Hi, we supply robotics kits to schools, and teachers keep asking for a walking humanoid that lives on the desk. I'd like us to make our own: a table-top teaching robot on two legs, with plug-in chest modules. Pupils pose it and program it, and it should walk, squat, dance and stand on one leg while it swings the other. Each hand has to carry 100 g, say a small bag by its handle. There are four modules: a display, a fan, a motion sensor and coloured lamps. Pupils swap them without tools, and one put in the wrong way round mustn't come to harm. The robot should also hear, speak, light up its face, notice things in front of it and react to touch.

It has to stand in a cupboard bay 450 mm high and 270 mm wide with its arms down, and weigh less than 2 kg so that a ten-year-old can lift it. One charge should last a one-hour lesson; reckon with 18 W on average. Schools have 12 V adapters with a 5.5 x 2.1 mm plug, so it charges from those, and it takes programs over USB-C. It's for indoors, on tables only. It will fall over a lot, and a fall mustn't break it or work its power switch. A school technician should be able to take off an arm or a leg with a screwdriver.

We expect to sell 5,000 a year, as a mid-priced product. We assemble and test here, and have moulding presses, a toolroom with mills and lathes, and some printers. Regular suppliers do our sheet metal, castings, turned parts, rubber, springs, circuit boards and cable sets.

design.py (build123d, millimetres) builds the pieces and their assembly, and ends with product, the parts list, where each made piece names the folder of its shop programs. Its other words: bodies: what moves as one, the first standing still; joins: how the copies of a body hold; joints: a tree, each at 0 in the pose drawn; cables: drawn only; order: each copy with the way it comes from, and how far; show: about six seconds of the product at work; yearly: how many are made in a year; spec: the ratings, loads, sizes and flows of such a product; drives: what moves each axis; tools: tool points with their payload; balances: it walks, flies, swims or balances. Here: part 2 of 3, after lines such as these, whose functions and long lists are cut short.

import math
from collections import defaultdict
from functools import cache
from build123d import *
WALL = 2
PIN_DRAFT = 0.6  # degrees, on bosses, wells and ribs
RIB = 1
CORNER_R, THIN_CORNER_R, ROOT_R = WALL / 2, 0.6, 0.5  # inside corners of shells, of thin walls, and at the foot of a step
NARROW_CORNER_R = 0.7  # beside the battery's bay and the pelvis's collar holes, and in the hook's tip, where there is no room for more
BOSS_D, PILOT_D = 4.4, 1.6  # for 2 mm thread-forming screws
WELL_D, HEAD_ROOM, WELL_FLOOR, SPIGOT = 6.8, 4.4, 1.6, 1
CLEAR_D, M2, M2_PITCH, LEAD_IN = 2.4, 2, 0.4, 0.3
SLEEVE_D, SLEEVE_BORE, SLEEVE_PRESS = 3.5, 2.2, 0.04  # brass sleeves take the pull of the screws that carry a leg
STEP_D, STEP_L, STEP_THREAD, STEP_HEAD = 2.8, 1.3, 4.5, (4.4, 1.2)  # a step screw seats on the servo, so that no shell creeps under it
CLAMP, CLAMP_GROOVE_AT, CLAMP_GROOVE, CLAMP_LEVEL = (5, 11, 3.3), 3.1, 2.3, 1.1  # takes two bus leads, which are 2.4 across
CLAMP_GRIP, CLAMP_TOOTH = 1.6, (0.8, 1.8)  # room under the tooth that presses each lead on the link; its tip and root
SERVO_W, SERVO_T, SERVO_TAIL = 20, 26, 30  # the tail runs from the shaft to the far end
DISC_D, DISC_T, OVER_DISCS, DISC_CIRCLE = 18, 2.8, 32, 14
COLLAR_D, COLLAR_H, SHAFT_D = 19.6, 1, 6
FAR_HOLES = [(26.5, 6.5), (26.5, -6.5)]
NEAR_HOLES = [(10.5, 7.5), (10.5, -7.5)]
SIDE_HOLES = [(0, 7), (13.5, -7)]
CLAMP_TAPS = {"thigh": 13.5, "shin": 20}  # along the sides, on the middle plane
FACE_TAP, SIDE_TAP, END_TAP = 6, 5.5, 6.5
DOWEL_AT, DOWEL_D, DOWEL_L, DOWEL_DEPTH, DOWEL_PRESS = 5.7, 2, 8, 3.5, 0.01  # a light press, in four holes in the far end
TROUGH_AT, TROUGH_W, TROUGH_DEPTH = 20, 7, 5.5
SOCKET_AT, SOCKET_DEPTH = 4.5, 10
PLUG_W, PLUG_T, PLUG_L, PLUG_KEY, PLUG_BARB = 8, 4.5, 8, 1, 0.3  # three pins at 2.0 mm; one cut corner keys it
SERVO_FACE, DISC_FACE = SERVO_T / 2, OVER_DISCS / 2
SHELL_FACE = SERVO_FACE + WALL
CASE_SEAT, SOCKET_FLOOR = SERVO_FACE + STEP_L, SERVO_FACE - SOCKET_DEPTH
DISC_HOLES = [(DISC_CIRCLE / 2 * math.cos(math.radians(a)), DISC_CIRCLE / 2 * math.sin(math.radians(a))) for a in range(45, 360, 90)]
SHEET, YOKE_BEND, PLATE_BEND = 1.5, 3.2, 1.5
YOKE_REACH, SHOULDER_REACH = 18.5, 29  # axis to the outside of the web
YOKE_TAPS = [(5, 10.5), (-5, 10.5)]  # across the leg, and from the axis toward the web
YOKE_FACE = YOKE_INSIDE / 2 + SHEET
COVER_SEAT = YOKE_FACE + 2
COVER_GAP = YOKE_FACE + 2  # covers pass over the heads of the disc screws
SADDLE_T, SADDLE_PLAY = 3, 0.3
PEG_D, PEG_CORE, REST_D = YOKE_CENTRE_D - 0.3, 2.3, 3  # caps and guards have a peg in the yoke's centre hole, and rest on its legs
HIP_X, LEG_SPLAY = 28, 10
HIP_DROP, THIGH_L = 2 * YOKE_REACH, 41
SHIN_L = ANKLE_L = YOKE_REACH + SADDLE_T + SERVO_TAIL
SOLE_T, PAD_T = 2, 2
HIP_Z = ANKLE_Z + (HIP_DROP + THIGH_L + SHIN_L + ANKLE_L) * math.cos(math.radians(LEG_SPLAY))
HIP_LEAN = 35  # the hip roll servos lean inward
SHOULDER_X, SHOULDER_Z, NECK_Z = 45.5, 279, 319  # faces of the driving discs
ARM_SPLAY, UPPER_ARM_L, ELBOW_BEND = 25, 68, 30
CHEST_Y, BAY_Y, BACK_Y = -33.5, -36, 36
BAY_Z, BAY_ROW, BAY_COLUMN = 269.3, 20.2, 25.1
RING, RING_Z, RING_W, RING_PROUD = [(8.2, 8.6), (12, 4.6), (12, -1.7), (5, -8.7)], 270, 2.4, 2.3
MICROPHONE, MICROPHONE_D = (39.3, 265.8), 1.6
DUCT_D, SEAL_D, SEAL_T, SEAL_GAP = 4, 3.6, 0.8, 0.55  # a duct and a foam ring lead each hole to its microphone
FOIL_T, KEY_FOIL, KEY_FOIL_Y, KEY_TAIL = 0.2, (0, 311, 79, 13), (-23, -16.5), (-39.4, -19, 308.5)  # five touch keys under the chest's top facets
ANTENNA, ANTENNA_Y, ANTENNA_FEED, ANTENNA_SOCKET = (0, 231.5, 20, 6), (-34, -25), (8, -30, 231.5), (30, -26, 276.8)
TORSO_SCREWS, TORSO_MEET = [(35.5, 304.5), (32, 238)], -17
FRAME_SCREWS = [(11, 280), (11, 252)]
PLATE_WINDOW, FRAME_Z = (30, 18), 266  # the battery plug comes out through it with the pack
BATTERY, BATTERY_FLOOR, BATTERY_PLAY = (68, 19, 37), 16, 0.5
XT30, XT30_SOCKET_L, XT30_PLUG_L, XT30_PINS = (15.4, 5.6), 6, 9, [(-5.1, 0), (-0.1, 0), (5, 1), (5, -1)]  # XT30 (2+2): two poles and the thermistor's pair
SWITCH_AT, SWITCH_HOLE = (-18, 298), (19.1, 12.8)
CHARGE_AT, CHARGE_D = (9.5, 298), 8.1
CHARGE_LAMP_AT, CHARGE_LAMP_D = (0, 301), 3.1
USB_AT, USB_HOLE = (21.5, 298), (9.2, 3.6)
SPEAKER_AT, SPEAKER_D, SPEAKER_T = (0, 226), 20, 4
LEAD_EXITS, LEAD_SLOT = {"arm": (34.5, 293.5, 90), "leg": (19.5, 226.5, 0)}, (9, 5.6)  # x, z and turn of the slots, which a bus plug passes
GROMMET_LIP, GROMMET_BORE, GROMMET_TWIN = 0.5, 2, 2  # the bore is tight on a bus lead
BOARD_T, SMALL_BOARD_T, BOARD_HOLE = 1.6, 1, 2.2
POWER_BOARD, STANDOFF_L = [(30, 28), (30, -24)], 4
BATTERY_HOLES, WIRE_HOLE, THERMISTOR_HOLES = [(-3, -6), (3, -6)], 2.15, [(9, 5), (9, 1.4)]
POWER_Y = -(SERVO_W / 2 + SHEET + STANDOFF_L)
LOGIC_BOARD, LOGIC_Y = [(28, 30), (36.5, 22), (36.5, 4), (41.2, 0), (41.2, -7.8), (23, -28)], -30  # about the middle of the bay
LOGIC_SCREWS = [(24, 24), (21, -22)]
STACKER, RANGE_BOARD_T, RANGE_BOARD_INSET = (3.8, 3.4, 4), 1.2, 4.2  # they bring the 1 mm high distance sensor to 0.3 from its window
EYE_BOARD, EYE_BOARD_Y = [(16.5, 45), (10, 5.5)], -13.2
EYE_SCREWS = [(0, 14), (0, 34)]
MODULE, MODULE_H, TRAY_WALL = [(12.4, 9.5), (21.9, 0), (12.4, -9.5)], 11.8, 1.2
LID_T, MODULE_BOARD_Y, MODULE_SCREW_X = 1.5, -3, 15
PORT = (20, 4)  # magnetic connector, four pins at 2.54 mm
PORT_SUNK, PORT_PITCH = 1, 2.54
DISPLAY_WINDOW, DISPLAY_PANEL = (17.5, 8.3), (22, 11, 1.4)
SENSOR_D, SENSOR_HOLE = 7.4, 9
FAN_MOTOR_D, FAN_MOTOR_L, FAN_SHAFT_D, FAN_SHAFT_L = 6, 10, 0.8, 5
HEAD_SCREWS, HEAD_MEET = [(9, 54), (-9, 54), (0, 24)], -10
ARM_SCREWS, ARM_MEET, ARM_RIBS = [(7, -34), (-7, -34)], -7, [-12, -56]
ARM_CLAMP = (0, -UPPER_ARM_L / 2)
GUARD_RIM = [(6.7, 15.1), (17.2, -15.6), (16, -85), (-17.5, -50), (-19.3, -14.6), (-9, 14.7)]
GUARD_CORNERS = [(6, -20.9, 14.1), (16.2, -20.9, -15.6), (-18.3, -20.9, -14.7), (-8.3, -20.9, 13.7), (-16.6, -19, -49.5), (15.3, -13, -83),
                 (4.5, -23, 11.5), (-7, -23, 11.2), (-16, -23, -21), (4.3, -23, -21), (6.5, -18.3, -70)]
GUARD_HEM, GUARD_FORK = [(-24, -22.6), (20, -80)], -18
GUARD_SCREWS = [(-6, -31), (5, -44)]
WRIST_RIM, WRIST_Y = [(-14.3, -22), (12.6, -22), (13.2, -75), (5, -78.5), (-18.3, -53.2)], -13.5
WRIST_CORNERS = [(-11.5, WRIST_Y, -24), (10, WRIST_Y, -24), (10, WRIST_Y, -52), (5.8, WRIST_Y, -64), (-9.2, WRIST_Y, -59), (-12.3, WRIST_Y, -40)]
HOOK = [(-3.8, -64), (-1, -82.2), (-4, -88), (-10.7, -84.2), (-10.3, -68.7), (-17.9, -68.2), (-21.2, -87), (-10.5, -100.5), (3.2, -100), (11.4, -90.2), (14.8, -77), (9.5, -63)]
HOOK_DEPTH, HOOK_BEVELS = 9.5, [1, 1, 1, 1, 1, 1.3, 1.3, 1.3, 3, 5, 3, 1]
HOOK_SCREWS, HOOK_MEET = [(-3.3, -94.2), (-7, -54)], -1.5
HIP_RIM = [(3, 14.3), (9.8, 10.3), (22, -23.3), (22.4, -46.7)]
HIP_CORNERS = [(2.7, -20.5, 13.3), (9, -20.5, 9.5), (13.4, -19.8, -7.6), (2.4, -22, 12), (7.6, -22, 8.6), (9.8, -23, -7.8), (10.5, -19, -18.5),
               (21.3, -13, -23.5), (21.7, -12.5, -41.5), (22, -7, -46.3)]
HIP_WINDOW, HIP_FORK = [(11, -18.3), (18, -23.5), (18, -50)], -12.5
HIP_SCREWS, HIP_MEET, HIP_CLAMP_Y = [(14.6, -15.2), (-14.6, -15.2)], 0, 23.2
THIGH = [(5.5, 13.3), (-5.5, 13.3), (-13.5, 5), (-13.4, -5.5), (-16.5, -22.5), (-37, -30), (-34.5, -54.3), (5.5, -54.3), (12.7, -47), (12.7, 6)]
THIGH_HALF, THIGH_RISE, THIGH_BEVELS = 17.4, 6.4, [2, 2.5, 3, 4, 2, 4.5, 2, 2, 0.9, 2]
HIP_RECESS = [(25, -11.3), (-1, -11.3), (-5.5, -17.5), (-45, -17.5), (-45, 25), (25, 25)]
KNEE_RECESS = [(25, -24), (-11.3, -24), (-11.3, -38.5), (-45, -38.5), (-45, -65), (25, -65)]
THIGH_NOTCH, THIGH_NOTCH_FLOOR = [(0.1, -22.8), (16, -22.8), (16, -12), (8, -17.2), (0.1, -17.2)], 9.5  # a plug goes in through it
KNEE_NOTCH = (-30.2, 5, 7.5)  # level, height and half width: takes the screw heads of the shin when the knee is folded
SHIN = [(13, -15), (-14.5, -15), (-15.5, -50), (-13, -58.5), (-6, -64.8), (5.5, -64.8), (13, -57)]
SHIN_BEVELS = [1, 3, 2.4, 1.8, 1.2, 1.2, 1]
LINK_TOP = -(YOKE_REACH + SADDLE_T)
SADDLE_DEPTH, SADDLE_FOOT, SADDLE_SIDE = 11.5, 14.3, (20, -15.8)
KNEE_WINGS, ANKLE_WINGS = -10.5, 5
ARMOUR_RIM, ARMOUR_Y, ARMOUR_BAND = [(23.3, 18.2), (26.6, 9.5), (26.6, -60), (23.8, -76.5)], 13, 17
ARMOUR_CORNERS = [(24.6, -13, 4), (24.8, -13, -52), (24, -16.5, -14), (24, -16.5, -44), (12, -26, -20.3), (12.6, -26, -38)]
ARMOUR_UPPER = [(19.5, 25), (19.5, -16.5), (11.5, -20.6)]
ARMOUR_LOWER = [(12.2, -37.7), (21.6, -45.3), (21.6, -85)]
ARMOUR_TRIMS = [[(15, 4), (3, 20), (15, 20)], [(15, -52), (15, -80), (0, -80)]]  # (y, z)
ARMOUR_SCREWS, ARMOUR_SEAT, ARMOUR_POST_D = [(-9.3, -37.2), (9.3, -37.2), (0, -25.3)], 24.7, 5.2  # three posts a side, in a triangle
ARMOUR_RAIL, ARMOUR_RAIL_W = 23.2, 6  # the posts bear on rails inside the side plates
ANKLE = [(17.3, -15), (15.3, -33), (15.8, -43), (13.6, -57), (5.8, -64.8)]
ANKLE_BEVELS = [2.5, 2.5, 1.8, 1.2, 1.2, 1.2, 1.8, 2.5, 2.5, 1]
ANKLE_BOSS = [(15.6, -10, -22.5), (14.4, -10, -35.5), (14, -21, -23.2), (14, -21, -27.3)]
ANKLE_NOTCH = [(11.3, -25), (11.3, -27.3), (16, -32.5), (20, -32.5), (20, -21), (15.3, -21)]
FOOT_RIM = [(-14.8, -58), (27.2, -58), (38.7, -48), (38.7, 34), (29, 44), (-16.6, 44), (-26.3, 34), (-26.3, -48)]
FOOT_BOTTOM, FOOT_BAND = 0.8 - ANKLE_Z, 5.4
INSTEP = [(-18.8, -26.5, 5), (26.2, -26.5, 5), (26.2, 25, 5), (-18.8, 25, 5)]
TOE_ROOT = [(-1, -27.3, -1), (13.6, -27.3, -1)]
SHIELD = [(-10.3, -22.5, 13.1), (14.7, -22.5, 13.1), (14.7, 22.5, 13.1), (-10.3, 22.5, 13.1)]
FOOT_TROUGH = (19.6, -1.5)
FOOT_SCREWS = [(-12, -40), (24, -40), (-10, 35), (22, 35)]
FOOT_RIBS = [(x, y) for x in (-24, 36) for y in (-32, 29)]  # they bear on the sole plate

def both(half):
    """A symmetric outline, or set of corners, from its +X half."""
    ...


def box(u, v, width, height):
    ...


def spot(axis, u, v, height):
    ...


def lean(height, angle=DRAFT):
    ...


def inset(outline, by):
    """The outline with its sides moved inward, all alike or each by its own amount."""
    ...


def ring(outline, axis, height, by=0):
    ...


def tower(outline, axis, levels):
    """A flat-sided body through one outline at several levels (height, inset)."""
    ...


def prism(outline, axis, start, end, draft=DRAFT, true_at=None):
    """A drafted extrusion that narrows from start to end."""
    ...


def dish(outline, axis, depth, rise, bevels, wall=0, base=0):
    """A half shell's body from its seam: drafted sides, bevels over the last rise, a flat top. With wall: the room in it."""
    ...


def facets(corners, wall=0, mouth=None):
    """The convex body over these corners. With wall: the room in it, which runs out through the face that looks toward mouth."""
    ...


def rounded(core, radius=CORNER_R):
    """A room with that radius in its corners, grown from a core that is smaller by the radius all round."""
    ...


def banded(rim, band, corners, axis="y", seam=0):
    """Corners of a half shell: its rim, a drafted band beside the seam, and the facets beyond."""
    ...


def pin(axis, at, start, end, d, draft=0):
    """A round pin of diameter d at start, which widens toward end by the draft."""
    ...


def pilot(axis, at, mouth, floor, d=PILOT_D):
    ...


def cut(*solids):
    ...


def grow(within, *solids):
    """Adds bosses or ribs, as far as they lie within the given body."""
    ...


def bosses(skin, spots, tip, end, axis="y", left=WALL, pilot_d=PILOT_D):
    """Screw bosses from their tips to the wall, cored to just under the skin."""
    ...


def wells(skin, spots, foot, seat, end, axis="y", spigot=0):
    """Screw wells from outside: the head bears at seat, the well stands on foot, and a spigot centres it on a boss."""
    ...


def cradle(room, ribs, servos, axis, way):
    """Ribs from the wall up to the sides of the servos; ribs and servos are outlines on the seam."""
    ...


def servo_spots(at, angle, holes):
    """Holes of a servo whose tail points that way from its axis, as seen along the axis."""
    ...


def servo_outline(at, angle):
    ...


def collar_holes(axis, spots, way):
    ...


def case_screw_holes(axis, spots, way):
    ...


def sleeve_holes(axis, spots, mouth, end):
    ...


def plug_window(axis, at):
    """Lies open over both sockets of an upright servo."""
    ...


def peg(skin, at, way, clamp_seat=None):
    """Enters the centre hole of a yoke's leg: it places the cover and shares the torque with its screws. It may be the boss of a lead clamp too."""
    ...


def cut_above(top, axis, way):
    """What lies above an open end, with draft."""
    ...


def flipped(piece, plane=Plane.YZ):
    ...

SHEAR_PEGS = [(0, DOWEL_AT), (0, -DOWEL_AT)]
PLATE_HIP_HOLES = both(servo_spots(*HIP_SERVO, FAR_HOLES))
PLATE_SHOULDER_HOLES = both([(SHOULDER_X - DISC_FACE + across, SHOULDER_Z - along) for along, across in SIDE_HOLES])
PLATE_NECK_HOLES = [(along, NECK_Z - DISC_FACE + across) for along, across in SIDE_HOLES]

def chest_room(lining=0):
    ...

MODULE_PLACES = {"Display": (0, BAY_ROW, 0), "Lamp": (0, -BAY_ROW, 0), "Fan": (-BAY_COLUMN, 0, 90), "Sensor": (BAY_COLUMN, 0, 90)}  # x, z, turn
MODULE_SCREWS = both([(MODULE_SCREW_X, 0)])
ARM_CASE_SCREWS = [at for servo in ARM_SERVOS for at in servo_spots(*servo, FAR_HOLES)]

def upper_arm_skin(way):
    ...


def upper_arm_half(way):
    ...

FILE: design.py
def make_upper_arm_rear():
    with BuildPart() as part:
        upper_arm_half(1)
        wells(upper_arm_skin(1), ARM_SCREWS, ARM_MEET, ARM_MEET + WELL_FLOOR, 20, spigot=SPIGOT)
        case_screw_holes("y", ARM_CASE_SCREWS, 1)
        plug_window("y", (0, -TROUGH_AT))
        plug_window("y", (0, TROUGH_AT - UPPER_ARM_L))
        add(pin("y", ARM_CLAMP, SHELL_FACE - 7, SHELL_FACE - 1, BOSS_D, PIN_DRAFT))
        cut(pilot("y", ARM_CLAMP, SHELL_FACE, SHELL_FACE - 5.8))
    return part.part


def guard_body(wall=0):
    return facets([*ring(GUARD_RIM, "y", 0), *GUARD_CORNERS], wall, wall and (0, 1, 0))


@cache
def guard_skin():
    inner, outer = GUARD_HEM
    return guard_body() - prism([inner, outer, (outer[0], -110), (inner[0], -110)], "y", -30, 1, true_at=-COVER_GAP)


@cache
def guard_shell():
    with BuildPart() as part:
        add(guard_skin())
        cut(guard_body(WALL), prism(box(0, GUARD_FORK + 20, 60, 40), "y", 1, -COVER_GAP, 1, true_at=-COVER_GAP))
    return part.part


GUARD_TAPS = [(across, -along) for across, along in YOKE_TAPS]
GUARD_SEAT = WRIST_Y + WALL + WELL_FLOOR


def make_front_guard_left():
    with BuildPart() as part:
        add(guard_shell())
        bosses(guard_skin(), GUARD_SCREWS, WRIST_Y, -30)
        grow(guard_skin(), *(pin("y", at, -YOKE_FACE, -30, REST_D, PIN_DRAFT) for at in GUARD_TAPS))
        peg(guard_skin(), (0, 0), -1)
    return part.part


def make_rear_guard_left():
    skin = flipped(guard_skin(), Plane.XZ)
    with BuildPart() as part:
        add(flipped(guard_shell(), Plane.XZ))
        wells(skin, GUARD_SCREWS, WRIST_Y + WALL, GUARD_SEAT, 30)
        wells(skin, GUARD_TAPS, YOKE_FACE, COVER_SEAT, 30)
        peg(skin, (0, 0), 1)
    return part.part


def make_front_guard_right():
    return flipped(make_front_guard_left())


def make_rear_guard_right():
    return flipped(make_rear_guard_left())


def hook_bodies(wall=0):
    return [facets(banded(WRIST_RIM, -8, WRIST_CORNERS), wall, wall and (0, 1, 0)), dish(HOOK, "y", -HOOK_DEPTH, 2.5, HOOK_BEVELS, wall)]


@cache
def hook_skin():
    wrist, hook = hook_bodies()
    return wrist + hook


@cache
def hook_shell():
    return hook_skin() - [rounded(core, NARROW_CORNER_R) for core in hook_bodies(WALL + NARROW_CORNER_R)]


def make_front_hook_left():
    with BuildPart() as part:
        add(hook_shell())
        bosses(hook_skin(), HOOK_SCREWS, HOOK_MEET, -20)
        cut(*(pin("y", at, 0, -20, CLEAR_D) for at in GUARD_SCREWS))
    return part.part


def make_rear_hook_left():
    with BuildPart() as part:
        add(flipped(hook_shell(), Plane.XZ))
        grow(flipped(hook_skin(), Plane.XZ), prism(box(*HOOK_SCREWS[0], 5.4, 10), "y", 20, 0, PIN_DRAFT, true_at=0))  # ties the well to both walls
        wells(flipped(hook_skin(), Plane.XZ), HOOK_SCREWS, HOOK_MEET, HOOK_MEET + WELL_FLOOR, 20, spigot=SPIGOT)
        cut(*(pin("y", at, -WRIST_Y - WALL - 0.5, 20, WELL_D + 0.8) for at in GUARD_SCREWS))
    return part.part


def make_front_hook_right():
    return flipped(make_front_hook_left())


def make_rear_hook_right():
    return flipped(make_rear_hook_left())


# ---------------------------------------------------------------- legs: both take the same pieces, but for the feet
# Thigh and shin part down the middle, so that the collar holes lie in the mould's pull and no slides are needed

HIP_TAPS = [(across, -along) for across, along in YOKE_TAPS]
HIP_PADS = (-YOKE_TAPS[0][0], YOKE_TAPS[0][1] - HIP_DROP)  # they bear on the lower yoke's legs


def hip_body(wall=0):
    return facets([*ring(both(HIP_RIM), "y", 0), *both(HIP_CORNERS)], wall, wall and (0, 1, 0))


hip_skin = cache(hip_body)


@cache
def hip_shell():
    """Half of the cover of the two crossed yokes."""
    y, z = HIP_PADS
    with BuildPart() as part:
        add(hip_skin())
        cut(hip_body(WALL), prism(box(0, HIP_FORK + 20, 60, 40), "y", 1, -YOKE_FACE - 0.3, 1, true_at=-YOKE_FACE))
        cut(prism(both(HIP_WINDOW), "y", 1, -30, PIN_DRAFT, true_at=-13))
        grow(hip_skin(), *(prism(box(side * (YOKE_FACE + 1.7), z, 3.2, 2 * RIB), "y", -16, -0.5, PIN_DRAFT, true_at=y - 3) for side in (1, -1)))
    return part.part


def make_front_hip_cover():
    with BuildPart() as part:
        add(hip_shell())
        bosses(hip_skin(), HIP_SCREWS, HIP_MEET, -30, left=3)
        grow(hip_skin(), *(pin("y", at, -YOKE_FACE, -30, REST_D, PIN_DRAFT) for at in HIP_TAPS))
        peg(hip_skin(), (0, 0), -1)
    return part.part


@cache
def rear_hip_skin():
    """With a level seat for the lead clamp."""
    return flipped(hip_skin(), Plane.XZ) + prism(box(0, 0, CLAMP[1] + 1, CLAMP[0] + 1), "y", HIP_CLAMP_Y - 1.5, HIP_CLAMP_Y)


def make_rear_hip_cover():
    with BuildPart() as part:
        add(flipped(hip_shell(), Plane.XZ))
        add(rear_hip_skin() - flipped(hip_skin(), Plane.XZ))
        wells(rear_hip_skin(), HIP_SCREWS, HIP_MEET, HIP_MEET + WELL_FLOOR, 30)
        wells(rear_hip_skin(), HIP_TAPS, YOKE_FACE, COVER_SEAT, 30)
        peg(rear_hip_skin(), (0, 0), 1, HIP_CLAMP_Y)
    return part.part


THIGH_SERVOS = [((0, 0), -90), ((0, -THIGH_L), 180)]
THIGH_SCREWS = [at for servo in THIGH_SERVOS for at in servo_spots(*servo, FAR_HOLES)]


THIGH_CLAMP, SHIN_CLAMP = (THIGH[-1][0], -CLAMP_TAPS["thigh"]), (SHIN[0][0], CLAMP_TAPS["shin"] - SHIN_L)  # (y, z) of their seats


def clamp_pad(skin, z):
    """Backs the rear wall on the servo, where a lead clamp's screw passes through the seam."""
    grow(skin, prism(box(SERVO_W / 2 + 1, z, 2, CLAMP[0]), "x", 20, 0, PIN_DRAFT, true_at=SERVO_FACE))
    cut(pin("y", (0, z), SERVO_W / 2 - 1, 20, CLEAR_D))


def thigh_body(wall=0):
    """Sunk round both axes, where the yokes swing."""
    recesses = [prism(inset(outline, -wall * 0.7), "x", 20, SHELL_FACE - wall, 20, true_at=SHELL_FACE - wall) for outline in (HIP_RECESS, KNEE_RECESS)]
    return dish(THIGH, "x", THIGH_HALF, THIGH_RISE, THIGH_BEVELS, wall) - recesses


@cache
def thigh_skin():
    """The plug's notch runs out into the knee's recess."""
    y, z = THIGH_NOTCH[0]
    return thigh_body() - [prism(THIGH_NOTCH, "x", 20, THIGH_NOTCH_FLOOR, true_at=THIGH_NOTCH_FLOOR), prism(box(y + 8, z - 1, 16, 4), "x", 20, SHELL_FACE, true_at=THIGH_NOTCH_FLOOR)]


def make_thigh_left():
    with BuildPart() as part:
        add(thigh_skin())
        level, height, half_width = KNEE_NOTCH
        cut(thigh_body(WALL), prism(box(SERVO_W / 2 + 2, level, 6, height), "x", -1, half_width, true_at=half_width))
        grow(thigh_skin(), pin("x", THIGH_SCREWS[2], SERVO_FACE, 20, WELL_D), pin("x", THIGH_SCREWS[3], SERVO_FACE, 20, WELL_D))
        cradle(thigh_body(WALL / 2), [box(-10, -14, 20, RIB), box(-30, -THIGH_L - 2, 20, RIB)], [servo_outline(*servo) for servo in THIGH_SERVOS], "x", 1)
        collar_holes("x", [at for at, _ in THIGH_SERVOS], 1)
        case_screw_holes("x", THIGH_SCREWS, 1)
        clamp_pad(thigh_skin(), THIGH_CLAMP[1])
    return part.part


def make_thigh_right():
    return flipped(make_thigh_left())


DOWELS = both([(DOWEL_AT, 0)])


@cache
def saddle_skin(top):
    side, corner = SADDLE_SIDE
    levels = [(SADDLE_FOOT, LINK_TOP), (side, corner), (side + lean(top - corner), top)]
    return facets([(x, y, z) for half, z in levels for x, y in box(0, 0, 2 * half, 2 * (SADDLE_DEPTH + lean(z - LINK_TOP)))])


def saddle(top):
    """Lies between a yoke's web and the end of the next servo, and cups the yoke's corners."""
    gap, bevel = YOKE_FACE + SADDLE_PLAY, 2.9
    with BuildPart() as part:
        add(saddle_skin(top))
        with BuildSketch(Plane.XZ):
            Polygon(*both([(gap + lean(top + YOKE_REACH, 2.2), top + 1), (gap, bevel - YOKE_REACH), (gap - bevel, -YOKE_REACH)])[::-1], align=None)
        extrude(amount=20, both=True, mode=Mode.SUBTRACT)
        if top > KNEE_WINGS:  # the driver reaches the disc screws between the prongs
            with BuildSketch(Plane.YZ):
                Polygon(*both([(8.2, top + 1), (7.6, -6), (5, -8.5)])[::-1], align=None)
            extrude(amount=30, both=True, mode=Mode.SUBTRACT)
        sleeve_holes("z", DISC_HOLES, -YOKE_REACH, LINK_TOP - 1)
        cut(*(pin("z", at, LINK_TOP - 1, 1 - YOKE_REACH, DOWEL_D + 0.2) for at in DOWELS))
    return part.part


def make_knee_saddle():
    return saddle(KNEE_WINGS)


def make_ankle_saddle():
    return saddle(ANKLE_WINGS)


def armour_body(wall=0):
    return facets(banded(both(ARMOUR_RIM), -ARMOUR_BAND, both(ARMOUR_CORNERS), seam=ARMOUR_Y), wall, wall and (0, 1, 0))


armour_skin = cache(armour_body)


def armour_side_holes(side):
    return [pin("x", at, side * start, side * 30, d) for at in ARMOUR_SCREWS for start, d in ((ARMOUR_SEAT, HEAD_ROOM), (ARMOUR_RAIL - 1.5, CLEAR_D))]


@cache
def armour_room():
    rails = [prism(box(side * (ARMOUR_RAIL + 3), z, 6, ARMOUR_RAIL_W), "y", -20, ARMOUR_Y + 2, PIN_DRAFT, true_at=ARMOUR_Y) for z in {z for _, z in ARMOUR_SCREWS} for side in (1, -1)]
    return armour_body(WALL) - rails


def make_shin_armour():
    """Two side plates and the band below the knee, in one piece."""
    with BuildPart() as part:
        add(armour_skin())
        cut(armour_room(), *(prism(both(window), "y", ARMOUR_Y + 1, -30, PIN_DRAFT, true_at=-13) for window in (ARMOUR_UPPER, ARMOUR_LOWER)))
        cut(*(prism(trim, "x", -30, 30, 0) for trim in ARMOUR_TRIMS))
        cut(*armour_side_holes(1), *armour_side_holes(-1))
    return part.part


SHIN_SERVO = ((0, -SHIN_L), 90)


def shin_body(wall=0):
    return dish(SHIN, "x", SHELL_FACE, 4, SHIN_BEVELS, wall)


@cache
def shin_skin():
    posts = [pin("x", at, ARMOUR_RAIL + 0.2, SHELL_FACE - 1, ARMOUR_POST_D, PIN_DRAFT) & armour_room() for at in ARMOUR_SCREWS]
    return shin_body() - cut_above(LINK_TOP - 0.1, "x", 1) + posts


def make_shin_left():
    with BuildPart() as part:
        add(shin_skin())
        cut(shin_body(WALL))
        cradle(shin_body(WALL / 2), [box(-10, z, 20, RIB) for z in (LINK_TOP - 3, 12 - SHIN_L)], [servo_outline(*SHIN_SERVO)], "x", 1)
        collar_holes("x", [SHIN_SERVO[0]], 1)
        case_screw_holes("x", servo_spots(*SHIN_SERVO, FAR_HOLES), 1)
        cut(*(pilot("x", at, ARMOUR_RAIL + 0.1 - lean(ARMOUR_Y - at[0], PIN_DRAFT), SHELL_FACE) for at in ARMOUR_SCREWS))
        plug_window("x", (0, TROUGH_AT - SHIN_L))
        clamp_pad(shin_skin(), SHIN_CLAMP[1])
    return part.part


def make_shin_right():
    return flipped(make_shin_left())


ANKLE_SERVO, ANKLE_EXIT = ((0, -ANKLE_L), 90), (SOCKET_AT, TROUGH_AT - ANKLE_L)


def ankle_body(way, wall=0):
    return dish(both(ANKLE), "y", way * SHELL_FACE, 3.5, ANKLE_BEVELS, wall)


def ankle_ledge(wall=0):
    """Across the front cover, notched at both ends."""
    notches = [prism(inset([(side * x, z) for x, z in ANKLE_NOTCH], -wall), "y", -25, wall - SHELL_FACE) for side in (1, -1)]
    return facets(both(ANKLE_BOSS), wall, wall and (0, 1, 0)) - notches


@cache
def ankle_skin(way):
    body = ankle_body(way) - cut_above(LINK_TOP - 0.1, "y", way)
    return body + ankle_ledge() if way < 0 else body


def ankle_half(way):
    add(ankle_skin(way))
    cut(ankle_body(way, WALL), *[ankle_ledge(WALL)] * (way < 0))
    cradle(ankle_body(way, WALL / 2), [box(0, -36.5, 40, RIB)], [servo_outline(*ANKLE_SERVO)], "y", way)
    collar_holes("y", [ANKLE_SERVO[0]], way)
    case_screw_holes("y", servo_spots(*ANKLE_SERVO, NEAR_HOLES), way)


def make_ankle_front():
    with BuildPart() as part:
        ankle_half(-1)
    return part.part


def make_ankle_rear():
    with BuildPart() as part:
        ankle_half(1)
        with BuildSketch(Plane.XZ.offset(-SHELL_FACE)):
            with Locations(ANKLE_EXIT):
                RectangleRounded(*LEAD_SLOT, 0.6)
        extrude(amount=WALL, mode=Mode.SUBTRACT)
    return part.part


def foot_body(wall=0):
    """A wedge with a hollow over the toes, and a shield before and behind the ankle."""
    corners, mouth = banded(FOOT_RIM, FOOT_BAND, INSTEP, "z", FOOT_BOTTOM), wall and (0, 0, -1)
    toe = corners[len(FOOT_RIM):][:2]
    slope = (Vector(INSTEP[1]) - Vector(INSTEP[0])).cross(toe[0] - Vector(INSTEP[0]))
    hollow = facets([*INSTEP[:2], *TOE_ROOT, *toe], -wall, -slope)
    shield = [*SHIELD, *INSTEP] if not wall else [*SHIELD, *INSTEP, *((x, y, z - 6) for x, y, z in INSTEP)]
    return facets(corners, wall, mouth) + facets(shield, wall, mouth) - hollow


@cache
def foot_skin():
    depth, floor = FOOT_TROUGH
    return foot_body() - prism(box(0, 0, 100, 2 * depth), "z", 20, floor, true_at=floor)


def make_foot_left():
    with BuildPart() as part:
        add(foot_skin())
        cut(rounded(foot_body(WALL + CORNER_R)))
        bosses(foot_skin(), FOOT_SCREWS, -YOKE_REACH, 20, "z")
        grow(foot_body(WALL / 2), *(prism(box(*at, 14, RIB + 0.2), "z", 10, -YOKE_REACH, PIN_DRAFT, true_at=-YOKE_REACH) for at in FOOT_RIBS))
    return part.part


def make_foot_right():
    return flipped(make_foot_left())


@cache
def clamp_skin():
    return prism(box(0, 0, *CLAMP[:2]), "z", 0, CLAMP[2], 1)


def make_lead_clamp():
    """Holds the leads at each end of a joint's loop, so that no swing or snag pulls on a plug."""
    with BuildPart() as part:
        add(clamp_skin())
        with BuildSketch(Plane.YZ):
            with GridLocations(2 * CLAMP_GROOVE_AT, 0, 2, 1):
                SlotCenterToCenter(2 * CLAMP_LEVEL, CLAMP_GROOVE, rotation=90)
        extrude(amount=CLAMP[0], both=True, mode=Mode.SUBTRACT)
        with BuildSketch(Plane.XZ):
            tip, root = CLAMP_TOOTH
            Polygon(*both([(tip / 2, CLAMP_GRIP), (root / 2, CLAMP_LEVEL + CLAMP_GROOVE / 2 + 0.1)]), align=None)
        extrude(amount=CLAMP_GROOVE_AT + CLAMP_GROOVE / 2, both=True)
        Hole(CLEAR_D / 2)
    return part.part


# ---------------------------------------------------------------- boards

def board(outline, thickness, holes, corner=1):
    with BuildPart() as part:
        with BuildSketch() as sketch:
            Polygon(*outline, align=None)
            fillet(sketch.vertices(), corner)
            for at, d in holes:
                with Locations(at):
                    Circle(d / 2, mode=Mode.SUBTRACT)
        extrude(amount=thickness, dir=(0, 0, 1))
    return part.part


# Outline, thickness and holes; the parts' side faces forward, but the logic board's faces aft
BOARDS = {
    "power": (both(POWER_BOARD)[::-1], BOARD_T, [*(((x, z - FRAME_Z), BOARD_HOLE) for x, z in both(FRAME_SCREWS)), *((at, WIRE_HOLE) for at in BATTERY_HOLES)]),
    "logic": (both(LOGIC_BOARD)[::-1], BOARD_T, [(at, BOARD_HOLE) for at in both(LOGIC_SCREWS)]),
    "range": (inset(both(RING)[::-1], RANGE_BOARD_INSET), RANGE_BOARD_T, []),
    "eye": (both(EYE_BOARD)[::-1], SMALL_BOARD_T, [*((at, BOARD_HOLE) for at in EYE_SCREWS), (HEAD_SCREWS[-1], BOSS_D + 1)]),
    "module": (inset(both(MODULE)[::-1], TRAY_WALL + 0.5), SMALL_BOARD_T, [(at, BOARD_HOLE) for at in MODULE_SCREWS]),
}


def make_power_board():
    return board(*BOARDS["power"])


def make_logic_board():
    return board(*BOARDS["logic"])


def make_range_board():
    return board(*BOARDS["range"])


def make_eye_board():
    return board(*BOARDS["eye"])


def make_display_board():
    return board(*BOARDS["module"])


def make_lamp_board():
    return board(*BOARDS["module"])


def make_fan_board():
    return board(*BOARDS["module"])


def make_sensor_board():
    return board(*BOARDS["module"])


# ---------------------------------------------------------------- bought pieces

def tapped(start, end):
    return {"male": False, "d": M2, "pitch": M2_PITCH, "from": list(start), "to": list(end)}


CASE_THREADS = [
    *(tapped((x, y, way * SERVO_FACE), (x, y, way * (SERVO_FACE - FACE_TAP))) for x, y in FAR_HOLES + NEAR_HOLES for way in (1, -1)),
    *(tapped((x, way * SERVO_W / 2, z), (x, way * (SERVO_W / 2 - SIDE_TAP), z)) for x, z in [*SIDE_HOLES, *((x, 0) for x in CLAMP_TAPS.values())] for way in (1, -1)),
    *(tapped((SERVO_TAIL, y, z), (SERVO_TAIL - END_TAP, y, z)) for y, z in DISC_HOLES),
]
DISC_THREADS = [tapped((x, y, way * DISC_FACE), (x, y, way * (DISC_FACE - DISC_T))) for x, y in DISC_HOLES for way in (1, -1)]


def bores(threads):
    ends = [(Vector(thread["from"]), Vector(thread["to"])) for thread in threads]
    return [Solid.make_cylinder(M2 / 2, (b - a).length, Plane(a, z_dir=b - a)) for a, b in ends]


def plug_body(play=0):
    """A bus plug, standing on the floor of its socket; with play, the socket."""
    t, w = PLUG_T / 2, PLUG_W / 2
    with BuildPart() as part:
        with BuildSketch():
            Polygon(*inset([(-t, -w), (t, -w), (t, w), (PLUG_KEY - t, w), (-t, w - PLUG_KEY)], -play), align=None)
        extrude(amount=PLUG_L)
        with BuildSketch(Plane.XZ):
            Polygon(*inset([(t - 0.5, 1.5), (t, 1.5), (t + PLUG_BARB, 2.7), (t + PLUG_BARB, 3), (t - 0.5, 3)], -play), align=None)
        extrude(amount=1 + play, both=True)
    return part.part


def socket_at(k):
    """On the floor of the servo's socket at +Y or -Y, looking out of it."""
    return Location((TROUGH_AT, k * SOCKET_AT, -SOCKET_FLOOR), (180, 0, 0))


def make_bus_plug():
    with BuildPart() as part:
        add(plug_body())
        chamfer(part.edges().group_by(Axis.Z)[0], LEAD_IN)
    return part.part


def make_servo_case():
    """Shaft along Z, tail along X; two bus sockets lie in a trough across the back."""
    with BuildPart() as part:
        with BuildSketch() as outline:
            Circle(SERVO_W / 2)
            Rectangle(SERVO_TAIL, SERVO_W, align=(Align.MIN, Align.CENTER))
            chamfer(outline.vertices().group_by(Axis.X)[-1], 1.2)
        extrude(amount=SERVO_FACE, both=True)
        chamfer(part.edges().group_by(Axis.Z)[0] + part.edges().group_by(Axis.Z)[-1], 0.5)
        Cylinder(COLLAR_D / 2, SERVO_T + 2 * COLLAR_H)
        with Locations((0, 0, SERVO_FACE + COLLAR_H), (0, 0, -SERVO_FACE - COLLAR_H)):
            Cylinder(DISC_D / 2 + 0.2, 2 * COLLAR_H, mode=Mode.SUBTRACT)
        Hole(SHAFT_D / 2 + 0.02)
        with Locations((TROUGH_AT, 0, -SERVO_FACE)):
            Box(TROUGH_W, SERVO_W, 2 * TROUGH_DEPTH, mode=Mode.SUBTRACT)
        cut(*(socket_at(k) * plug_body(0.05) for k in (1, -1)), *bores(CASE_THREADS))
        cut(*(pin("x", at, SERVO_TAIL, SERVO_TAIL - DOWEL_DEPTH, DOWEL_D - DOWEL_PRESS) for at in DOWELS + SHEAR_PEGS))
    return part.part


def make_servo_output():
    """The through shaft with a disc at each end."""
    with BuildPart() as part:
        Cylinder(SHAFT_D / 2, OVER_DISCS - DISC_T)
        with Locations((0, 0, DISC_FACE - DISC_T / 2), (0, 0, DISC_T / 2 - DISC_FACE)):
            Cylinder(DISC_D / 2, DISC_T)
        rims = part.edges().filter_by(GeomType.CIRCLE).group_by(Axis.Z)
        chamfer(rims[0] + rims[-1], 0.5)  # leads the yoke on
        cut(*bores(DISC_THREADS))
    return part.part


def screw(length, head_d, head_h, point):
    """A pan head with a cross recess; point is the length and end diameter of the tip."""
    with BuildPart() as part:
        with BuildSketch(Plane.XZ):
            Polygon((0, -length), (point[1] / 2, -length), (M2 / 2, point[0] - length), (M2 / 2, 0), (head_d / 2, 0), (head_d / 2, 0.8), (1.25, head_h), (0, head_h), align=None)
        revolve(axis=Axis.Z)
        with Locations((0, 0, head_h)):
            Box(2, 0.5, 1.8, mode=Mode.SUBTRACT)
            Box(0.5, 2, 1.8, mode=Mode.SUBTRACT)
    return part.part


def make_machine_screw(length):
    return screw(length, 4, 1.6, (0.25, 1.5))  # ISO 7045


def make_shell_screw(length):
    return screw(length, 3.8, 1.65, (1.6, 0.4))

def make_step_screw():
    (head_d, head_h), tip = STEP_HEAD, -STEP_L - STEP_THREAD
    with BuildPart() as part:
        with BuildSketch(Plane.XZ):
            Polygon((0, tip), (0.75, tip), (M2 / 2, tip + 0.25), (M2 / 2, -STEP_L), (STEP_D / 2, -STEP_L), (STEP_D / 2, 0), (head_d / 2, 0), (head_d / 2, 0.7), (1.5, head_h), (0, head_h), align=None)
        revolve(axis=Axis.Z)
        with Locations((0, 0, head_h)):
            Box(2, 0.5, 1.8, mode=Mode.SUBTRACT)
            Box(0.5, 2, 1.8, mode=Mode.SUBTRACT)
    return part.part


def make_sleeve(length):
    with BuildPart() as part:
        Cylinder(SLEEVE_D / 2, length, align=(Align.CENTER, Align.CENTER, Align.MAX))
        chamfer(part.edges().filter_by(GeomType.CIRCLE), 0.15)
        Hole(SLEEVE_BORE / 2)
    return part.part


def make_dowel():
    with BuildPart() as part:
        Cylinder(DOWEL_D / 2, DOWEL_L, align=(Align.CENTER, Align.CENTER, Align.MIN))
        chamfer(part.edges().filter_by(GeomType.CIRCLE), 0.2)  # ISO 2338
    return part.part


def make_standoff():
    with BuildPart() as part:
        with BuildSketch():
            RegularPolygon(1.75, 6, major_radius=False)
        extrude(amount=STANDOFF_L)
        add(pin("z", (0, 0), 0, -3, M2))
        cut(pin("z", (0, 0), STANDOFF_L, 0.8, M2))
    return part.part


def make_battery():
    """Two 18650 cells side by side, wrapped with their protection; the socket stands on the inner face."""
    with BuildPart() as part:
        with BuildSketch(Plane.YZ):
            RectangleRounded(BATTERY[1], BATTERY[2], 7)
        extrude(amount=BATTERY[0] / 2, both=True)
        fillet(part.edges().group_by(Axis.X)[0] + part.edges().group_by(Axis.X)[-1], CORNER_R)
        add(prism(xt30_outline(), "y", -BATTERY[1] / 2, -BATTERY[1] / 2 - XT30_SOCKET_L, 0))
        cut(prism(xt30_outline(0.7), "y", -BATTERY[1] / 2 - 0.5, -BATTERY[1] / 2 - XT30_SOCKET_L, 0))
    return part.part


def xt30_outline(by=0):
    """Two cut corners key it."""
    w, t = XT30[0] / 2, XT30[1] / 2
    return inset([(w, t), (1.5 - w, t), (-w, t - 1.5), (-w, 1.5 - t), (1.5 - w, -t), (w, -t)], by)


def make_battery_plug():
    with BuildPart() as part:
        add(prism(xt30_outline(), "y", 0, -XT30_PLUG_L, 0))
        add(tower(xt30_outline(0.69), "y", [(0, 0), (XT30_SOCKET_L - 1.5, 0), (XT30_SOCKET_L - 1, LEAD_IN)]))
    return part.part


def make_charge_lamp():
    with BuildPart() as part:
        Cylinder(1.9, 1, align=(Align.CENTER, Align.CENTER, Align.MIN))
        Cylinder(1.5, 3.66, align=(Align.CENTER, Align.CENTER, Align.MIN))
        with Locations((0, 0, 3.66)):
            Sphere(1.5)
        with GridLocations(2.5, 0, 2, 1):
            Box(0.5, 0.5, 4, align=(Align.CENTER, Align.CENTER, Align.MAX))
    return part.part


def make_stacker():
    with BuildPart() as part:
        Box(*STACKER, align=(Align.CENTER, Align.CENTER, Align.MIN))
    return part.part


def make_microphone_seal():
    with BuildPart() as part:
        Cylinder(SEAL_D / 2, SEAL_T, align=(Align.CENTER, Align.CENTER, Align.MIN))
        Hole(MICROPHONE_D / 2)
    return part.part


def foil(patch, depths):
    """As it lies, stuck to the inside of the chest."""
    with BuildPart() as part:
        add(chest_room())
        cut(chest_room(FOIL_T))
        add(prism(box(*patch), "y", *depths, 0), mode=Mode.INTERSECT)
    return part.part


def make_key_foil():
    return foil(KEY_FOIL, KEY_FOIL_Y)


def make_antenna():
    return foil(ANTENNA, ANTENNA_Y)


def make_switch():
    with BuildPart() as part:
        with Locations((0, 0, -5.5)):
            Box(19, 12.7, 11)
        with Locations((0, 0, 1)):
            Box(21, 15, 2)
        with Locations((3.5, 0, -14), (-3.5, 0, -14)):
            Box(0.8, 4.8, 6.2)
        with BuildSketch(Plane.XZ):
            Polygon((-8.3, 2), (8.3, 2), (8.3, 5.1), (0, 3.4), (-8.3, 3.1), align=None)
        extrude(amount=5, both=True)
    return part.part


def make_charging_socket():
    with BuildPart() as part:
        with BuildSketch(Plane.XZ):
            Polygon((0, -13), (3.25, -13), (3.25, -8), (4, -8), (4, 0), (5, 0), (5, 2), (2.8, 2), (2.8, -7), (1, -7), (1, 1), (0, 1), align=None)
        revolve(axis=Axis.Z)
    return part.part


def make_socket_nut():
    with BuildPart() as part:
        with BuildSketch():
            RegularPolygon(5, 6, major_radius=False)
            Circle(4, mode=Mode.SUBTRACT)
        extrude(amount=2)
    return part.part


def make_usb_socket():
    """A USB-C panel socket with its lead moulded on."""
    with BuildPart() as part:
        with BuildSketch():
            SlotOverall(12, 6.4)
        extrude(amount=1)
        with BuildSketch():
            SlotOverall(USB_HOLE[0] - 0.1, USB_HOLE[1] - 0.1)
        extrude(amount=-10)
        with BuildSketch(Plane.XY.offset(1)):
            SlotOverall(8.34, 2.56)
            Rectangle(6.7, 0.7, mode=Mode.SUBTRACT)
        extrude(amount=-6.2, mode=Mode.SUBTRACT)
    return part.part


def make_grommet(bores=(0,)):
    """Slit along one side, so that it closes round its leads and grips them."""
    width, height = LEAD_SLOT
    with BuildPart() as part:
        for level, thickness, lip in ((0, 1, GROMMET_LIP), (-WALL, WALL, 0), (-WALL - 1, 1, GROMMET_LIP)):
            with BuildSketch(Plane.XY.offset(level)):
                RectangleRounded(width + 2 * lip, height + 2 * lip, 0.6 + lip)
            extrude(amount=thickness)
        chamfer(part.edges().group_by(Axis.Z)[0], GROMMET_LIP + 0.1)
        with Locations(*((x, 0) for x in bores)):
            Hole(GROMMET_BORE / 2)
            Box(0.1, height, 4 * WALL, align=(Align.CENTER, Align.MIN, Align.CENTER), mode=Mode.SUBTRACT)
    return part.part


def make_twin_grommet():
    return make_grommet((GROMMET_TWIN, -GROMMET_TWIN))


def make_speaker():
    with BuildPart() as part:
        with BuildSketch(Plane.XZ):
            r = SPEAKER_D / 2
            Polygon((0, -SPEAKER_T), (r / 2, -SPEAKER_T), (r / 2, -2.4), (r, -2), (r, 0), (r - 1.5, 0), (r / 3, -1), (0, -0.6), align=None)
        revolve(axis=Axis.Z)
    return part.part


def magnetic_connector(height):
    with BuildPart() as part:
        with BuildSketch():
            SlotOverall(*PORT)
        extrude(amount=height)
        chamfer(part.edges().group_by(Axis.Z)[-1], LEAD_IN)
        with Locations((0, 0, height)):
            with GridLocations(PORT_PITCH, 0, 4, 1):
                Hole(0.7, 0.2)
    return part.part


def make_port_socket():
    return magnetic_connector(LOGIC_Y - BAY_Y - PORT_SUNK)


def make_port_plug():
    return magnetic_connector(PORT_SUNK - MODULE_BOARD_Y)


def make_display():
    with BuildPart() as part:
        Box(*DISPLAY_PANEL, align=(Align.CENTER, Align.CENTER, Align.MAX))
        Box(DISPLAY_WINDOW[0] - 0.2, DISPLAY_WINDOW[1] - 0.2, LID_T - 0.3, align=(Align.CENTER, Align.CENTER, Align.MIN))
    return part.part


def make_motion_sensor():
    with BuildPart() as part:
        Cylinder(SENSOR_D / 2, 7, align=(Align.CENTER, Align.CENTER, Align.MIN))
        with Locations((0, 0, 7)):
            Sphere(SENSOR_D / 2)
    return part.part


def make_fan_motor():
    with BuildPart() as part:
        Cylinder(FAN_MOTOR_D / 2, FAN_MOTOR_L, align=(Align.CENTER, Align.CENTER, Align.MAX))
        cut(pin("z", (0, 0), 0, 1 - FAN_MOTOR_L, FAN_SHAFT_D + 0.04))
    return part.part


def make_fan_shaft():
    with BuildPart() as part:
        add(pin("z", (0, 0), 1.1 - FAN_MOTOR_L, FAN_SHAFT_L, FAN_SHAFT_D))
        chamfer(part.edges().sort_by(Axis.Z)[-1], 0.2)
    return part.part


# ---------------------------------------------------------------- where each copy stands, and the order of assembly

places, bodies, joins, joints, drives = defaultdict(list), defaultdict(list, torso=[]), [], [], []
X, Y, Z = Vector(1, 0, 0), Vector(0, 1, 0), Vector(0, 0, 1)
WORLD = Location()
DISC_SCREW, COVER_SCREW, CASE_SCREW, PELVIS_SCREW = "Disc screw, thread lock", "Cover screw, nylon patch", "Case screw, nylon patch", "Pelvis screw, nylon patch"
NECK_SCREW, WEB_SCREW, STEP_SCREW, CLAMP_SCREW = "Neck screw, nylon patch", "Web screw, nylon patch", "Step screw, nylon patch", "Clamp screw, nylon patch"
SHELL_SCREW, LONG_SCREW = "Shell screw", "Long shell screw"
RATINGS = {"Servo": (0.6, 1.5, 300), "Hip servo": (0.9, 2.2, 200)}  # rated and stall N m, degrees a second: one motor, geared 300:1 and 450:1
stands, holders = {}, {}  # body and frame of each servo, and of each clamp and grommet


def facing(origin, z, x=None):
    return Location(Plane(origin, x_dir=x, z_dir=z))


def point(frame, at):
    return [round(v, 3) for v in (frame * Location(at)).position]


def heading(frame, way):
    return [round(v, 5) for v in ((frame * Location(way)).position - frame.position).normalized()]


def place(name, body, at):
    places[name].append(at)
    bodies[body].append(f"{name}-{len(places[name])}")
    return bodies[body][-1]


def step(copies, frame=WORLD, way=None, travel=40):
    return {"put": copies if isinstance(copies, list) else [copies], **({"from": heading(frame, way), "travel": travel} if way else {})}


def fit(name, body, frame, way=None, travel=40, at=WORLD):
    return step(place(name, body, frame * at), frame, way, travel)


def screws(name, body, frame, axis, spots, seat, way, travel=12):
    """One step that drives a screw at each spot; the heads bear at seat and look that way along the axis."""
    out = spot(axis, 0, 0, way)
    return step([place(name, body, frame * facing(spot(axis, *at, seat), out)) for at in spots], frame, out, travel)


def aside(name, steps, frame, way, travel):
    return [{"group": name, "steps": steps}, step("@" + name, frame, way, travel)]


def servo(joint, on, moves, case_on, frame, at, horn, tail, axis, limits, drawn=0, yoke_at=None, after=None, kind="Servo"):
    """A driven axis; limits count from the straight pose, and drawn is where it stands. The discs line up with their yoke.
    The hands hang beside the legs, so some axes have their whole range only after the arm is raised. All ranges"""
    stand = frame * facing(at, horn, tail)
    discs = facing(stand.position, heading(frame, horn), heading(yoke_at, Z)) if yoke_at else stand
    parts = [place(f"{kind} case", case_on, stand), place(f"{kind} output", moves if case_on == on else on, discs)]
    stands[joint] = case_on, stand, parts[0]
    joints.append({"name": joint, "type": "hinge", "on": on, "moves": moves, "at": point(frame, at), "axis": heading(frame, axis), "range": [limit - drawn for limit in limits],
                   **({"after": after} if after else {})})
    drives.append({"joint": joint, "by": parts, **dict(zip(("rated", "peak", "speed"), RATINGS[kind])), "brake": False})
    return parts


def plug_in(joint, *sockets):
    body, stand, case = stands[joint]
    plugs = [place("Bus plug", body, stand * socket_at(k)) for k in sockets]
    joins.extend([plug, case, "snap"] for plug in plugs)
    return step(plugs, stand, -Z, 12)


def pressed(name, into, body, frame, axis, spots, seat, way):
    """One step that presses a sleeve or a dowel in at each spot."""
    put = screws(name, body, frame, axis, spots, seat, way)
    joins.extend([each, into, "press"] for each in put["put"])
    return put


def clamp(name, body, frame, seat, grooves, screw_name=LONG_SCREW):
    """A lead clamp on a link's rear face."""
    at = frame * facing(seat, Y, grooves)
    holders[name] = body, at
    return [fit("Lead clamp", body, at, Z, 10), screws(screw_name, body, at, "z", [(0, 0)], CLAMP[2], 1)]


def grommet(name, kind, wall, body, at):
    holders[name] = body, at
    put = fit(kind, body, at, Z, 10)
    joins.append([put["put"][0], wall, "snap"])
    return put


def disc_screws(body, yoke_at):
    return [screws(DISC_SCREW, body, yoke_at, "x", DISC_HOLES, way * YOKE_FACE, way) for way in (1, -1)]


SIDES = {"left": 1, "right": -1}
ACROSS = Rot(0, 0, -90)  # turns a yoke's axis fore and aft, with its +X to the front
TURNED = Rot(0, 0, 180)
HEAD = Pos(0, 0, NECK_Z)
SHOULDER = {side: Pos(s * SHOULDER_X, 0, SHOULDER_Z) for side, s in SIDES.items()}
ARM = {side: SHOULDER[side] * Location((s * SHOULDER_REACH, 0, 0), (0, -s * ARM_SPLAY, 0)) for side, s in SIDES.items()}
FOREARM = {side: ARM[side] * Location((0, 0, -UPPER_ARM_L), (0, s * ELBOW_BEND, 0)) for side, s in SIDES.items()}
HIP = {side: Location((s * HIP_X, 0, HIP_Z), (0, -s * LEG_SPLAY, 0)) for side, s in SIDES.items()}
THIGH_AT = {side: HIP[side] * Pos(0, 0, -HIP_DROP) for side in SIDES}
SHIN_AT = {side: THIGH_AT[side] * Pos(0, 0, -THIGH_L) for side in SIDES}
ANKLE_AT = {side: SHIN_AT[side] * Pos(0, 0, -SHIN_L) for side in SIDES}
FOOT = {side: ANKLE_AT[side] * Location((0, 0, -ANKLE_L), (0, s * LEG_SPLAY, 0)) for side, s in SIDES.items()}
MODULE_AT = {name: Location((x, BAY_Y, BAY_Z + z), (0, turn, 0)) for name, (x, z, turn) in MODULE_PLACES.items()}
POWER_AT, LOGIC_AT = facing((0, POWER_Y, FRAME_Z), -Y, X), facing((0, LOGIC_Y, BAY_Z), Y, -X)


def build_frame():
    plate = SERVO_W / 2 + SHEET

    def pelvis(name, frame):
        half = fit("Pelvis", "torso", frame)
        return aside(name, [half, pressed("Pelvis sleeve", half["put"][0], "torso", frame, "y", PLATE_HIP_HOLES, -SHELL_FACE, -1)], WORLD, -Y, 40)

    steps = [fit("Torso plate", "torso", WORLD), *pelvis("rear pelvis", TURNED)]
    for side, s in SIDES.items():
        tail = Vector(-s * math.sin(math.radians(HIP_LEAN)), 0, math.cos(math.radians(HIP_LEAN)))
        steps += [step(servo(f"{side} hip roll", "torso", f"{side} hip", "torso", WORLD, (s * HIP_X, 0, HIP_Z), Y, tail, -s * Y, (-10, 60), LEG_SPLAY, HIP[side],
                             {f"{side} shoulder roll": 90}, "Hip servo"), way=-Y),
                  step(servo(f"{side} shoulder pitch", "torso", f"{side} shoulder", "torso", SHOULDER[side], (-s * DISC_FACE, 0, 0), s * X, -Z, -X, (-120, 120)), way=-Y),
                  plug_in(f"{side} shoulder pitch", -s)]
    steps += [*aside("neck servo", [step(servo("neck", "torso", "head", "torso", HEAD, (0, 0, -DISC_FACE), Z, X, Z, (-80, 80))), plug_in("neck", -1)], WORLD, -Y, 40),
              *pelvis("front pelvis", WORLD), fit("Torso plate", "torso", WORLD, -Y, at=TURNED)]
    for way in (1, -1):
        steps += [screws(CASE_SCREW, "torso", WORLD, "y", PLATE_SHOULDER_HOLES + PLATE_NECK_HOLES, way * plate, way),
                  screws(PELVIS_SCREW, "torso", WORLD, "y", PLATE_HIP_HOLES, way * (SHELL_FACE + SHEET), way)]
    return steps + [*(plug_in(f"{side} hip roll", 1, -1) for side in SIDES), screws("Standoff", "torso", WORLD, "y", both(FRAME_SCREWS), -plate, -1),
                    fit("Power board", "torso", WORLD, -Y, at=POWER_AT), screws(COVER_SCREW, "torso", WORLD, "y", both(FRAME_SCREWS), POWER_Y - BOARD_T, -1)]


def build_torso():
    """The limbs' leads are threaded through the back and plugged into the power board; then the chest is plugged in and closes the torso."""

    def in_back(name, at, y=BACK_Y, way=Y):
        return fit(name, "torso", WORLD, way, 25, facing(spot("y", *at, y), Y, X))

    steps = aside("back", [fit("Back", "torso", WORLD), in_back("Power switch", SWITCH_AT), in_back("USB socket", USB_AT), in_back("Charging socket", CHARGE_AT),
                           in_back("Socket nut", CHARGE_AT, BACK_Y - WALL - 2, -Y), in_back("Charge lamp", CHARGE_LAMP_AT, BACK_Y - WALL - 1, -Y),
                           in_back("Speaker", SPEAKER_AT, BACK_Y - WALL, -Y)], WORLD, Y, 70)
    steps += [screws(COVER_SCREW, "torso", WORLD, "y", both(FRAME_SCREWS), SERVO_W / 2 + SHEET + WELL_FLOOR, 1, 30)]
    for (limb, (x, z, turn)), kind in zip(LEAD_EXITS.items(), ("Lead grommet", "Twin grommet")):
        steps += [grommet(f"{side} {limb} exit", kind, "Back-1", "torso", facing((s * x, BACK_Y, z), Y, X) * Rot(0, 0, turn)) for side, s in SIDES.items()]
    joins.extend([["Power switch-1", "Back-1", "snap"], *([f"{name}-1", "Back-1", "glue"] for name in ("USB socket", "Charge lamp", "Speaker"))])
    logic = [fit("Logic board", "torso", WORLD, at=LOGIC_AT), step([place("Magnet socket", "torso", at * facing((0, LOGIC_Y - BAY_Y, 0), -Y, X)) for at in MODULE_AT.values()], way=-Y),
             screws("Microphone seal", "torso", WORLD, "y", both([MICROPHONE]), LOGIC_Y, -1),
             *(fit(name, "torso", WORLD, -Y, at=facing((0, y, RING_Z), -Y, X)) for name, y in (("Board stacker", LOGIC_Y), ("Range board", LOGIC_Y - STACKER[2])))]
    joins.extend([*([socket, "Logic board-1", "solder"] for socket in logic[1]["put"]), *([seal, "Logic board-1", "glue"] for seal in logic[2]["put"]),
                  ["Board stacker-1", "Logic board-1", "solder"], ["Range board-1", "Board stacker-1", "solder"], ["Key foil-1", "Chest-1", "glue"], ["Antenna-1", "Chest-1", "glue"]])
    steps += aside("chest", [fit("Chest", "torso", WORLD), fit("Key foil", "torso", WORLD, Y), fit("Antenna", "torso", WORLD, Y),
                             *(fit(name, "torso", WORLD, Y, at=Pos(0, 0, RING_Z)) for name in ("Chest ring", "Chest window")), *aside("logic", logic, WORLD, Y, 40),
                             screws(SHELL_SCREW, "torso", WORLD, "y", [(x, BAY_Z + z) for x, z in both(LOGIC_SCREWS)], LOGIC_Y + BOARD_T, 1)], WORLD, -Y, 60)
    return steps + [screws(LONG_SCREW, "torso", WORLD, "y", both(TORSO_SCREWS), TORSO_MEET + WELL_FLOOR, 1, 60)]


def build_leg(side):
    """Built and wired aside, where the driver reaches both its sides; then it is hung on its hip servo."""
    s, (hip, thigh, shin, ankle, foot) = SIDES[side], (f"{side} {link}" for link in ("hip", "thigh", "shin", "ankle", "foot"))
    at_hip, at_thigh, at_shin, at_ankle, at_foot = HIP[side], THIGH_AT[side], SHIN_AT[side], ANKLE_AT[side], FOOT[side]
    upturned = at_thigh * Rot(180, 0, 0)

    def half(name, body, frame, spots, way):
        return [fit(f"{name} {'left' if way > 0 else 'right'}", body, frame, way * X), screws(STEP_SCREW, body, frame, "x", spots, way * CASE_SEAT, way)]

    def crown(saddle_name, joint, body, frame):
        put = fit(saddle_name, body, frame)
        return [pressed("Dowel", stands[joint][2], body, frame, "z", DOWELS, LINK_TOP - DOWEL_DEPTH, 1),
                *aside(f"{body} saddle", [put, pressed("Saddle sleeve", put["put"][0], body, frame, "z", DISC_HOLES, -YOKE_REACH, 1)], frame, Z, 40),
                fit("Yoke", body, frame, Z), screws(WEB_SCREW, body, frame, "z", DISC_HOLES, SHEET - YOKE_REACH, 1)]

    steps = [fit("Tapped yoke", hip, at_hip, at=ACROSS), fit("Yoke", hip, at_hip, -Z, at=at_hip.inverse() * upturned), screws(DISC_SCREW, hip, upturned, "z", DISC_HOLES, SHEET - YOKE_REACH, 1)]
    pitch = servo(f"{side} hip pitch", hip, thigh, thigh, at_thigh, (0, 0, 0), s * X, -Z, -X, (-30, 90))
    knee = servo(f"{side} knee", thigh, shin, thigh, at_shin, (0, 0, 0), s * X, -Y, X, (0, 110))
    outer, outer_screws = half("Thigh", thigh, at_thigh, THIGH_SCREWS, s)
    steps += aside(thigh, [step(outer["put"]), step(pitch, at_thigh, -s * X), step(knee, at_thigh, -s * X), outer_screws, plug_in(f"{side} hip pitch", -s), plug_in(f"{side} knee", -s),
                           *half("Thigh", thigh, at_thigh, THIGH_SCREWS, -s), plug_in(f"{side} hip pitch", s)], at_thigh, -Z, 40) + disc_screws(hip, upturned)
    pitch = servo(f"{side} ankle pitch", shin, ankle, shin, at_ankle, (0, 0, 0), s * X, Z, -X, (-55, 55))
    halves = [each for way in (-1, 1) for each in half("Shin", shin, at_shin, servo_spots(*SHIN_SERVO, FAR_HOLES), way)]
    steps += aside(shin, [step(pitch), *halves, plug_in(f"{side} ankle pitch", 1, -1), *crown("Knee saddle", f"{side} ankle pitch", shin, at_shin)], at_shin, -Z, 40) + disc_screws(shin, at_shin)
    roll = servo(f"{side} ankle roll", ankle, foot, ankle, at_ankle, (0, 0, -ANKLE_L), -Y, Z, -s * Y, (-25, 25), -LEG_SPLAY, at_foot)
    covers = [each for name, way in (("Ankle front", -1), ("Ankle rear", 1))
              for each in (fit(name, ankle, at_ankle, way * Y), screws(STEP_SCREW, ankle, at_ankle, "y", servo_spots(*ANKLE_SERVO, NEAR_HOLES), way * CASE_SEAT, way))]
    covers += [plug_in(f"{side} ankle roll", -1), grommet(ankle, "Lead grommet", covers[2]["put"][0], ankle, at_ankle * facing(spot("y", *ANKLE_EXIT, SHELL_FACE), Y, X))]
    steps += aside(ankle, [step(roll), *covers, *crown("Ankle saddle", f"{side} ankle roll", ankle, at_ankle)], at_ankle, -Z, 40) + disc_screws(ankle, at_ankle)
    steps += [fit("Tapped yoke", foot, at_foot, -Z, at=ACROSS), *disc_screws(foot, at_foot * ACROSS)]
    over, sole = Rot(0, 90 - 90 * s, 0), -YOKE_REACH - SOLE_T
    shoe = [fit(f"Foot {side}", foot, at_foot), fit("Sole plate", foot, at_foot, -Z, at=Pos(0, 0, sole + SOLE_T / 2) * over),
            screws(LONG_SCREW, foot, at_foot, "z", [(s * x, y) for x, y in FOOT_SCREWS], sole, -1), fit("Sole pad", foot, at_foot, -Z, at=Pos(0, 0, sole - PAD_T / 2) * over)]
    joins.append([shoe[3]["put"][0], shoe[1]["put"][0], "glue"])
    steps += aside(foot, shoe, at_foot, -Z, 50) + [screws(DISC_SCREW, foot, at_foot, "z", DISC_HOLES, sole, -1)]
    steps += [*clamp(thigh, thigh, at_thigh, (0, *THIGH_CLAMP), X, CLAMP_SCREW), *clamp(shin, shin, at_shin, (0, *SHIN_CLAMP), X, CLAMP_SCREW),
              fit("Shin armour", shin, at_shin, -Y, 60), *(screws(SHELL_SCREW, shin, at_shin, "x", ARMOUR_SCREWS, way * ARMOUR_SEAT, way) for way in (1, -1))]
    return aside(f"{side} leg", steps, at_hip, -Z, 40) + disc_screws(hip, at_hip * ACROSS)


def cover_hip(side):
    hip, frame = f"{side} hip", HIP[side]
    return [fit("Rear hip cover", hip, frame, Y), screws(COVER_SCREW, hip, frame, "y", HIP_TAPS, COVER_SEAT, 1),
            fit("Front hip cover", hip, frame, -Y), screws(SHELL_SCREW, hip, frame, "y", HIP_SCREWS, HIP_MEET + WELL_FLOOR, 1, 35),
            *clamp(hip, hip, frame, (0, HIP_CLAMP_Y, 0), Z)]
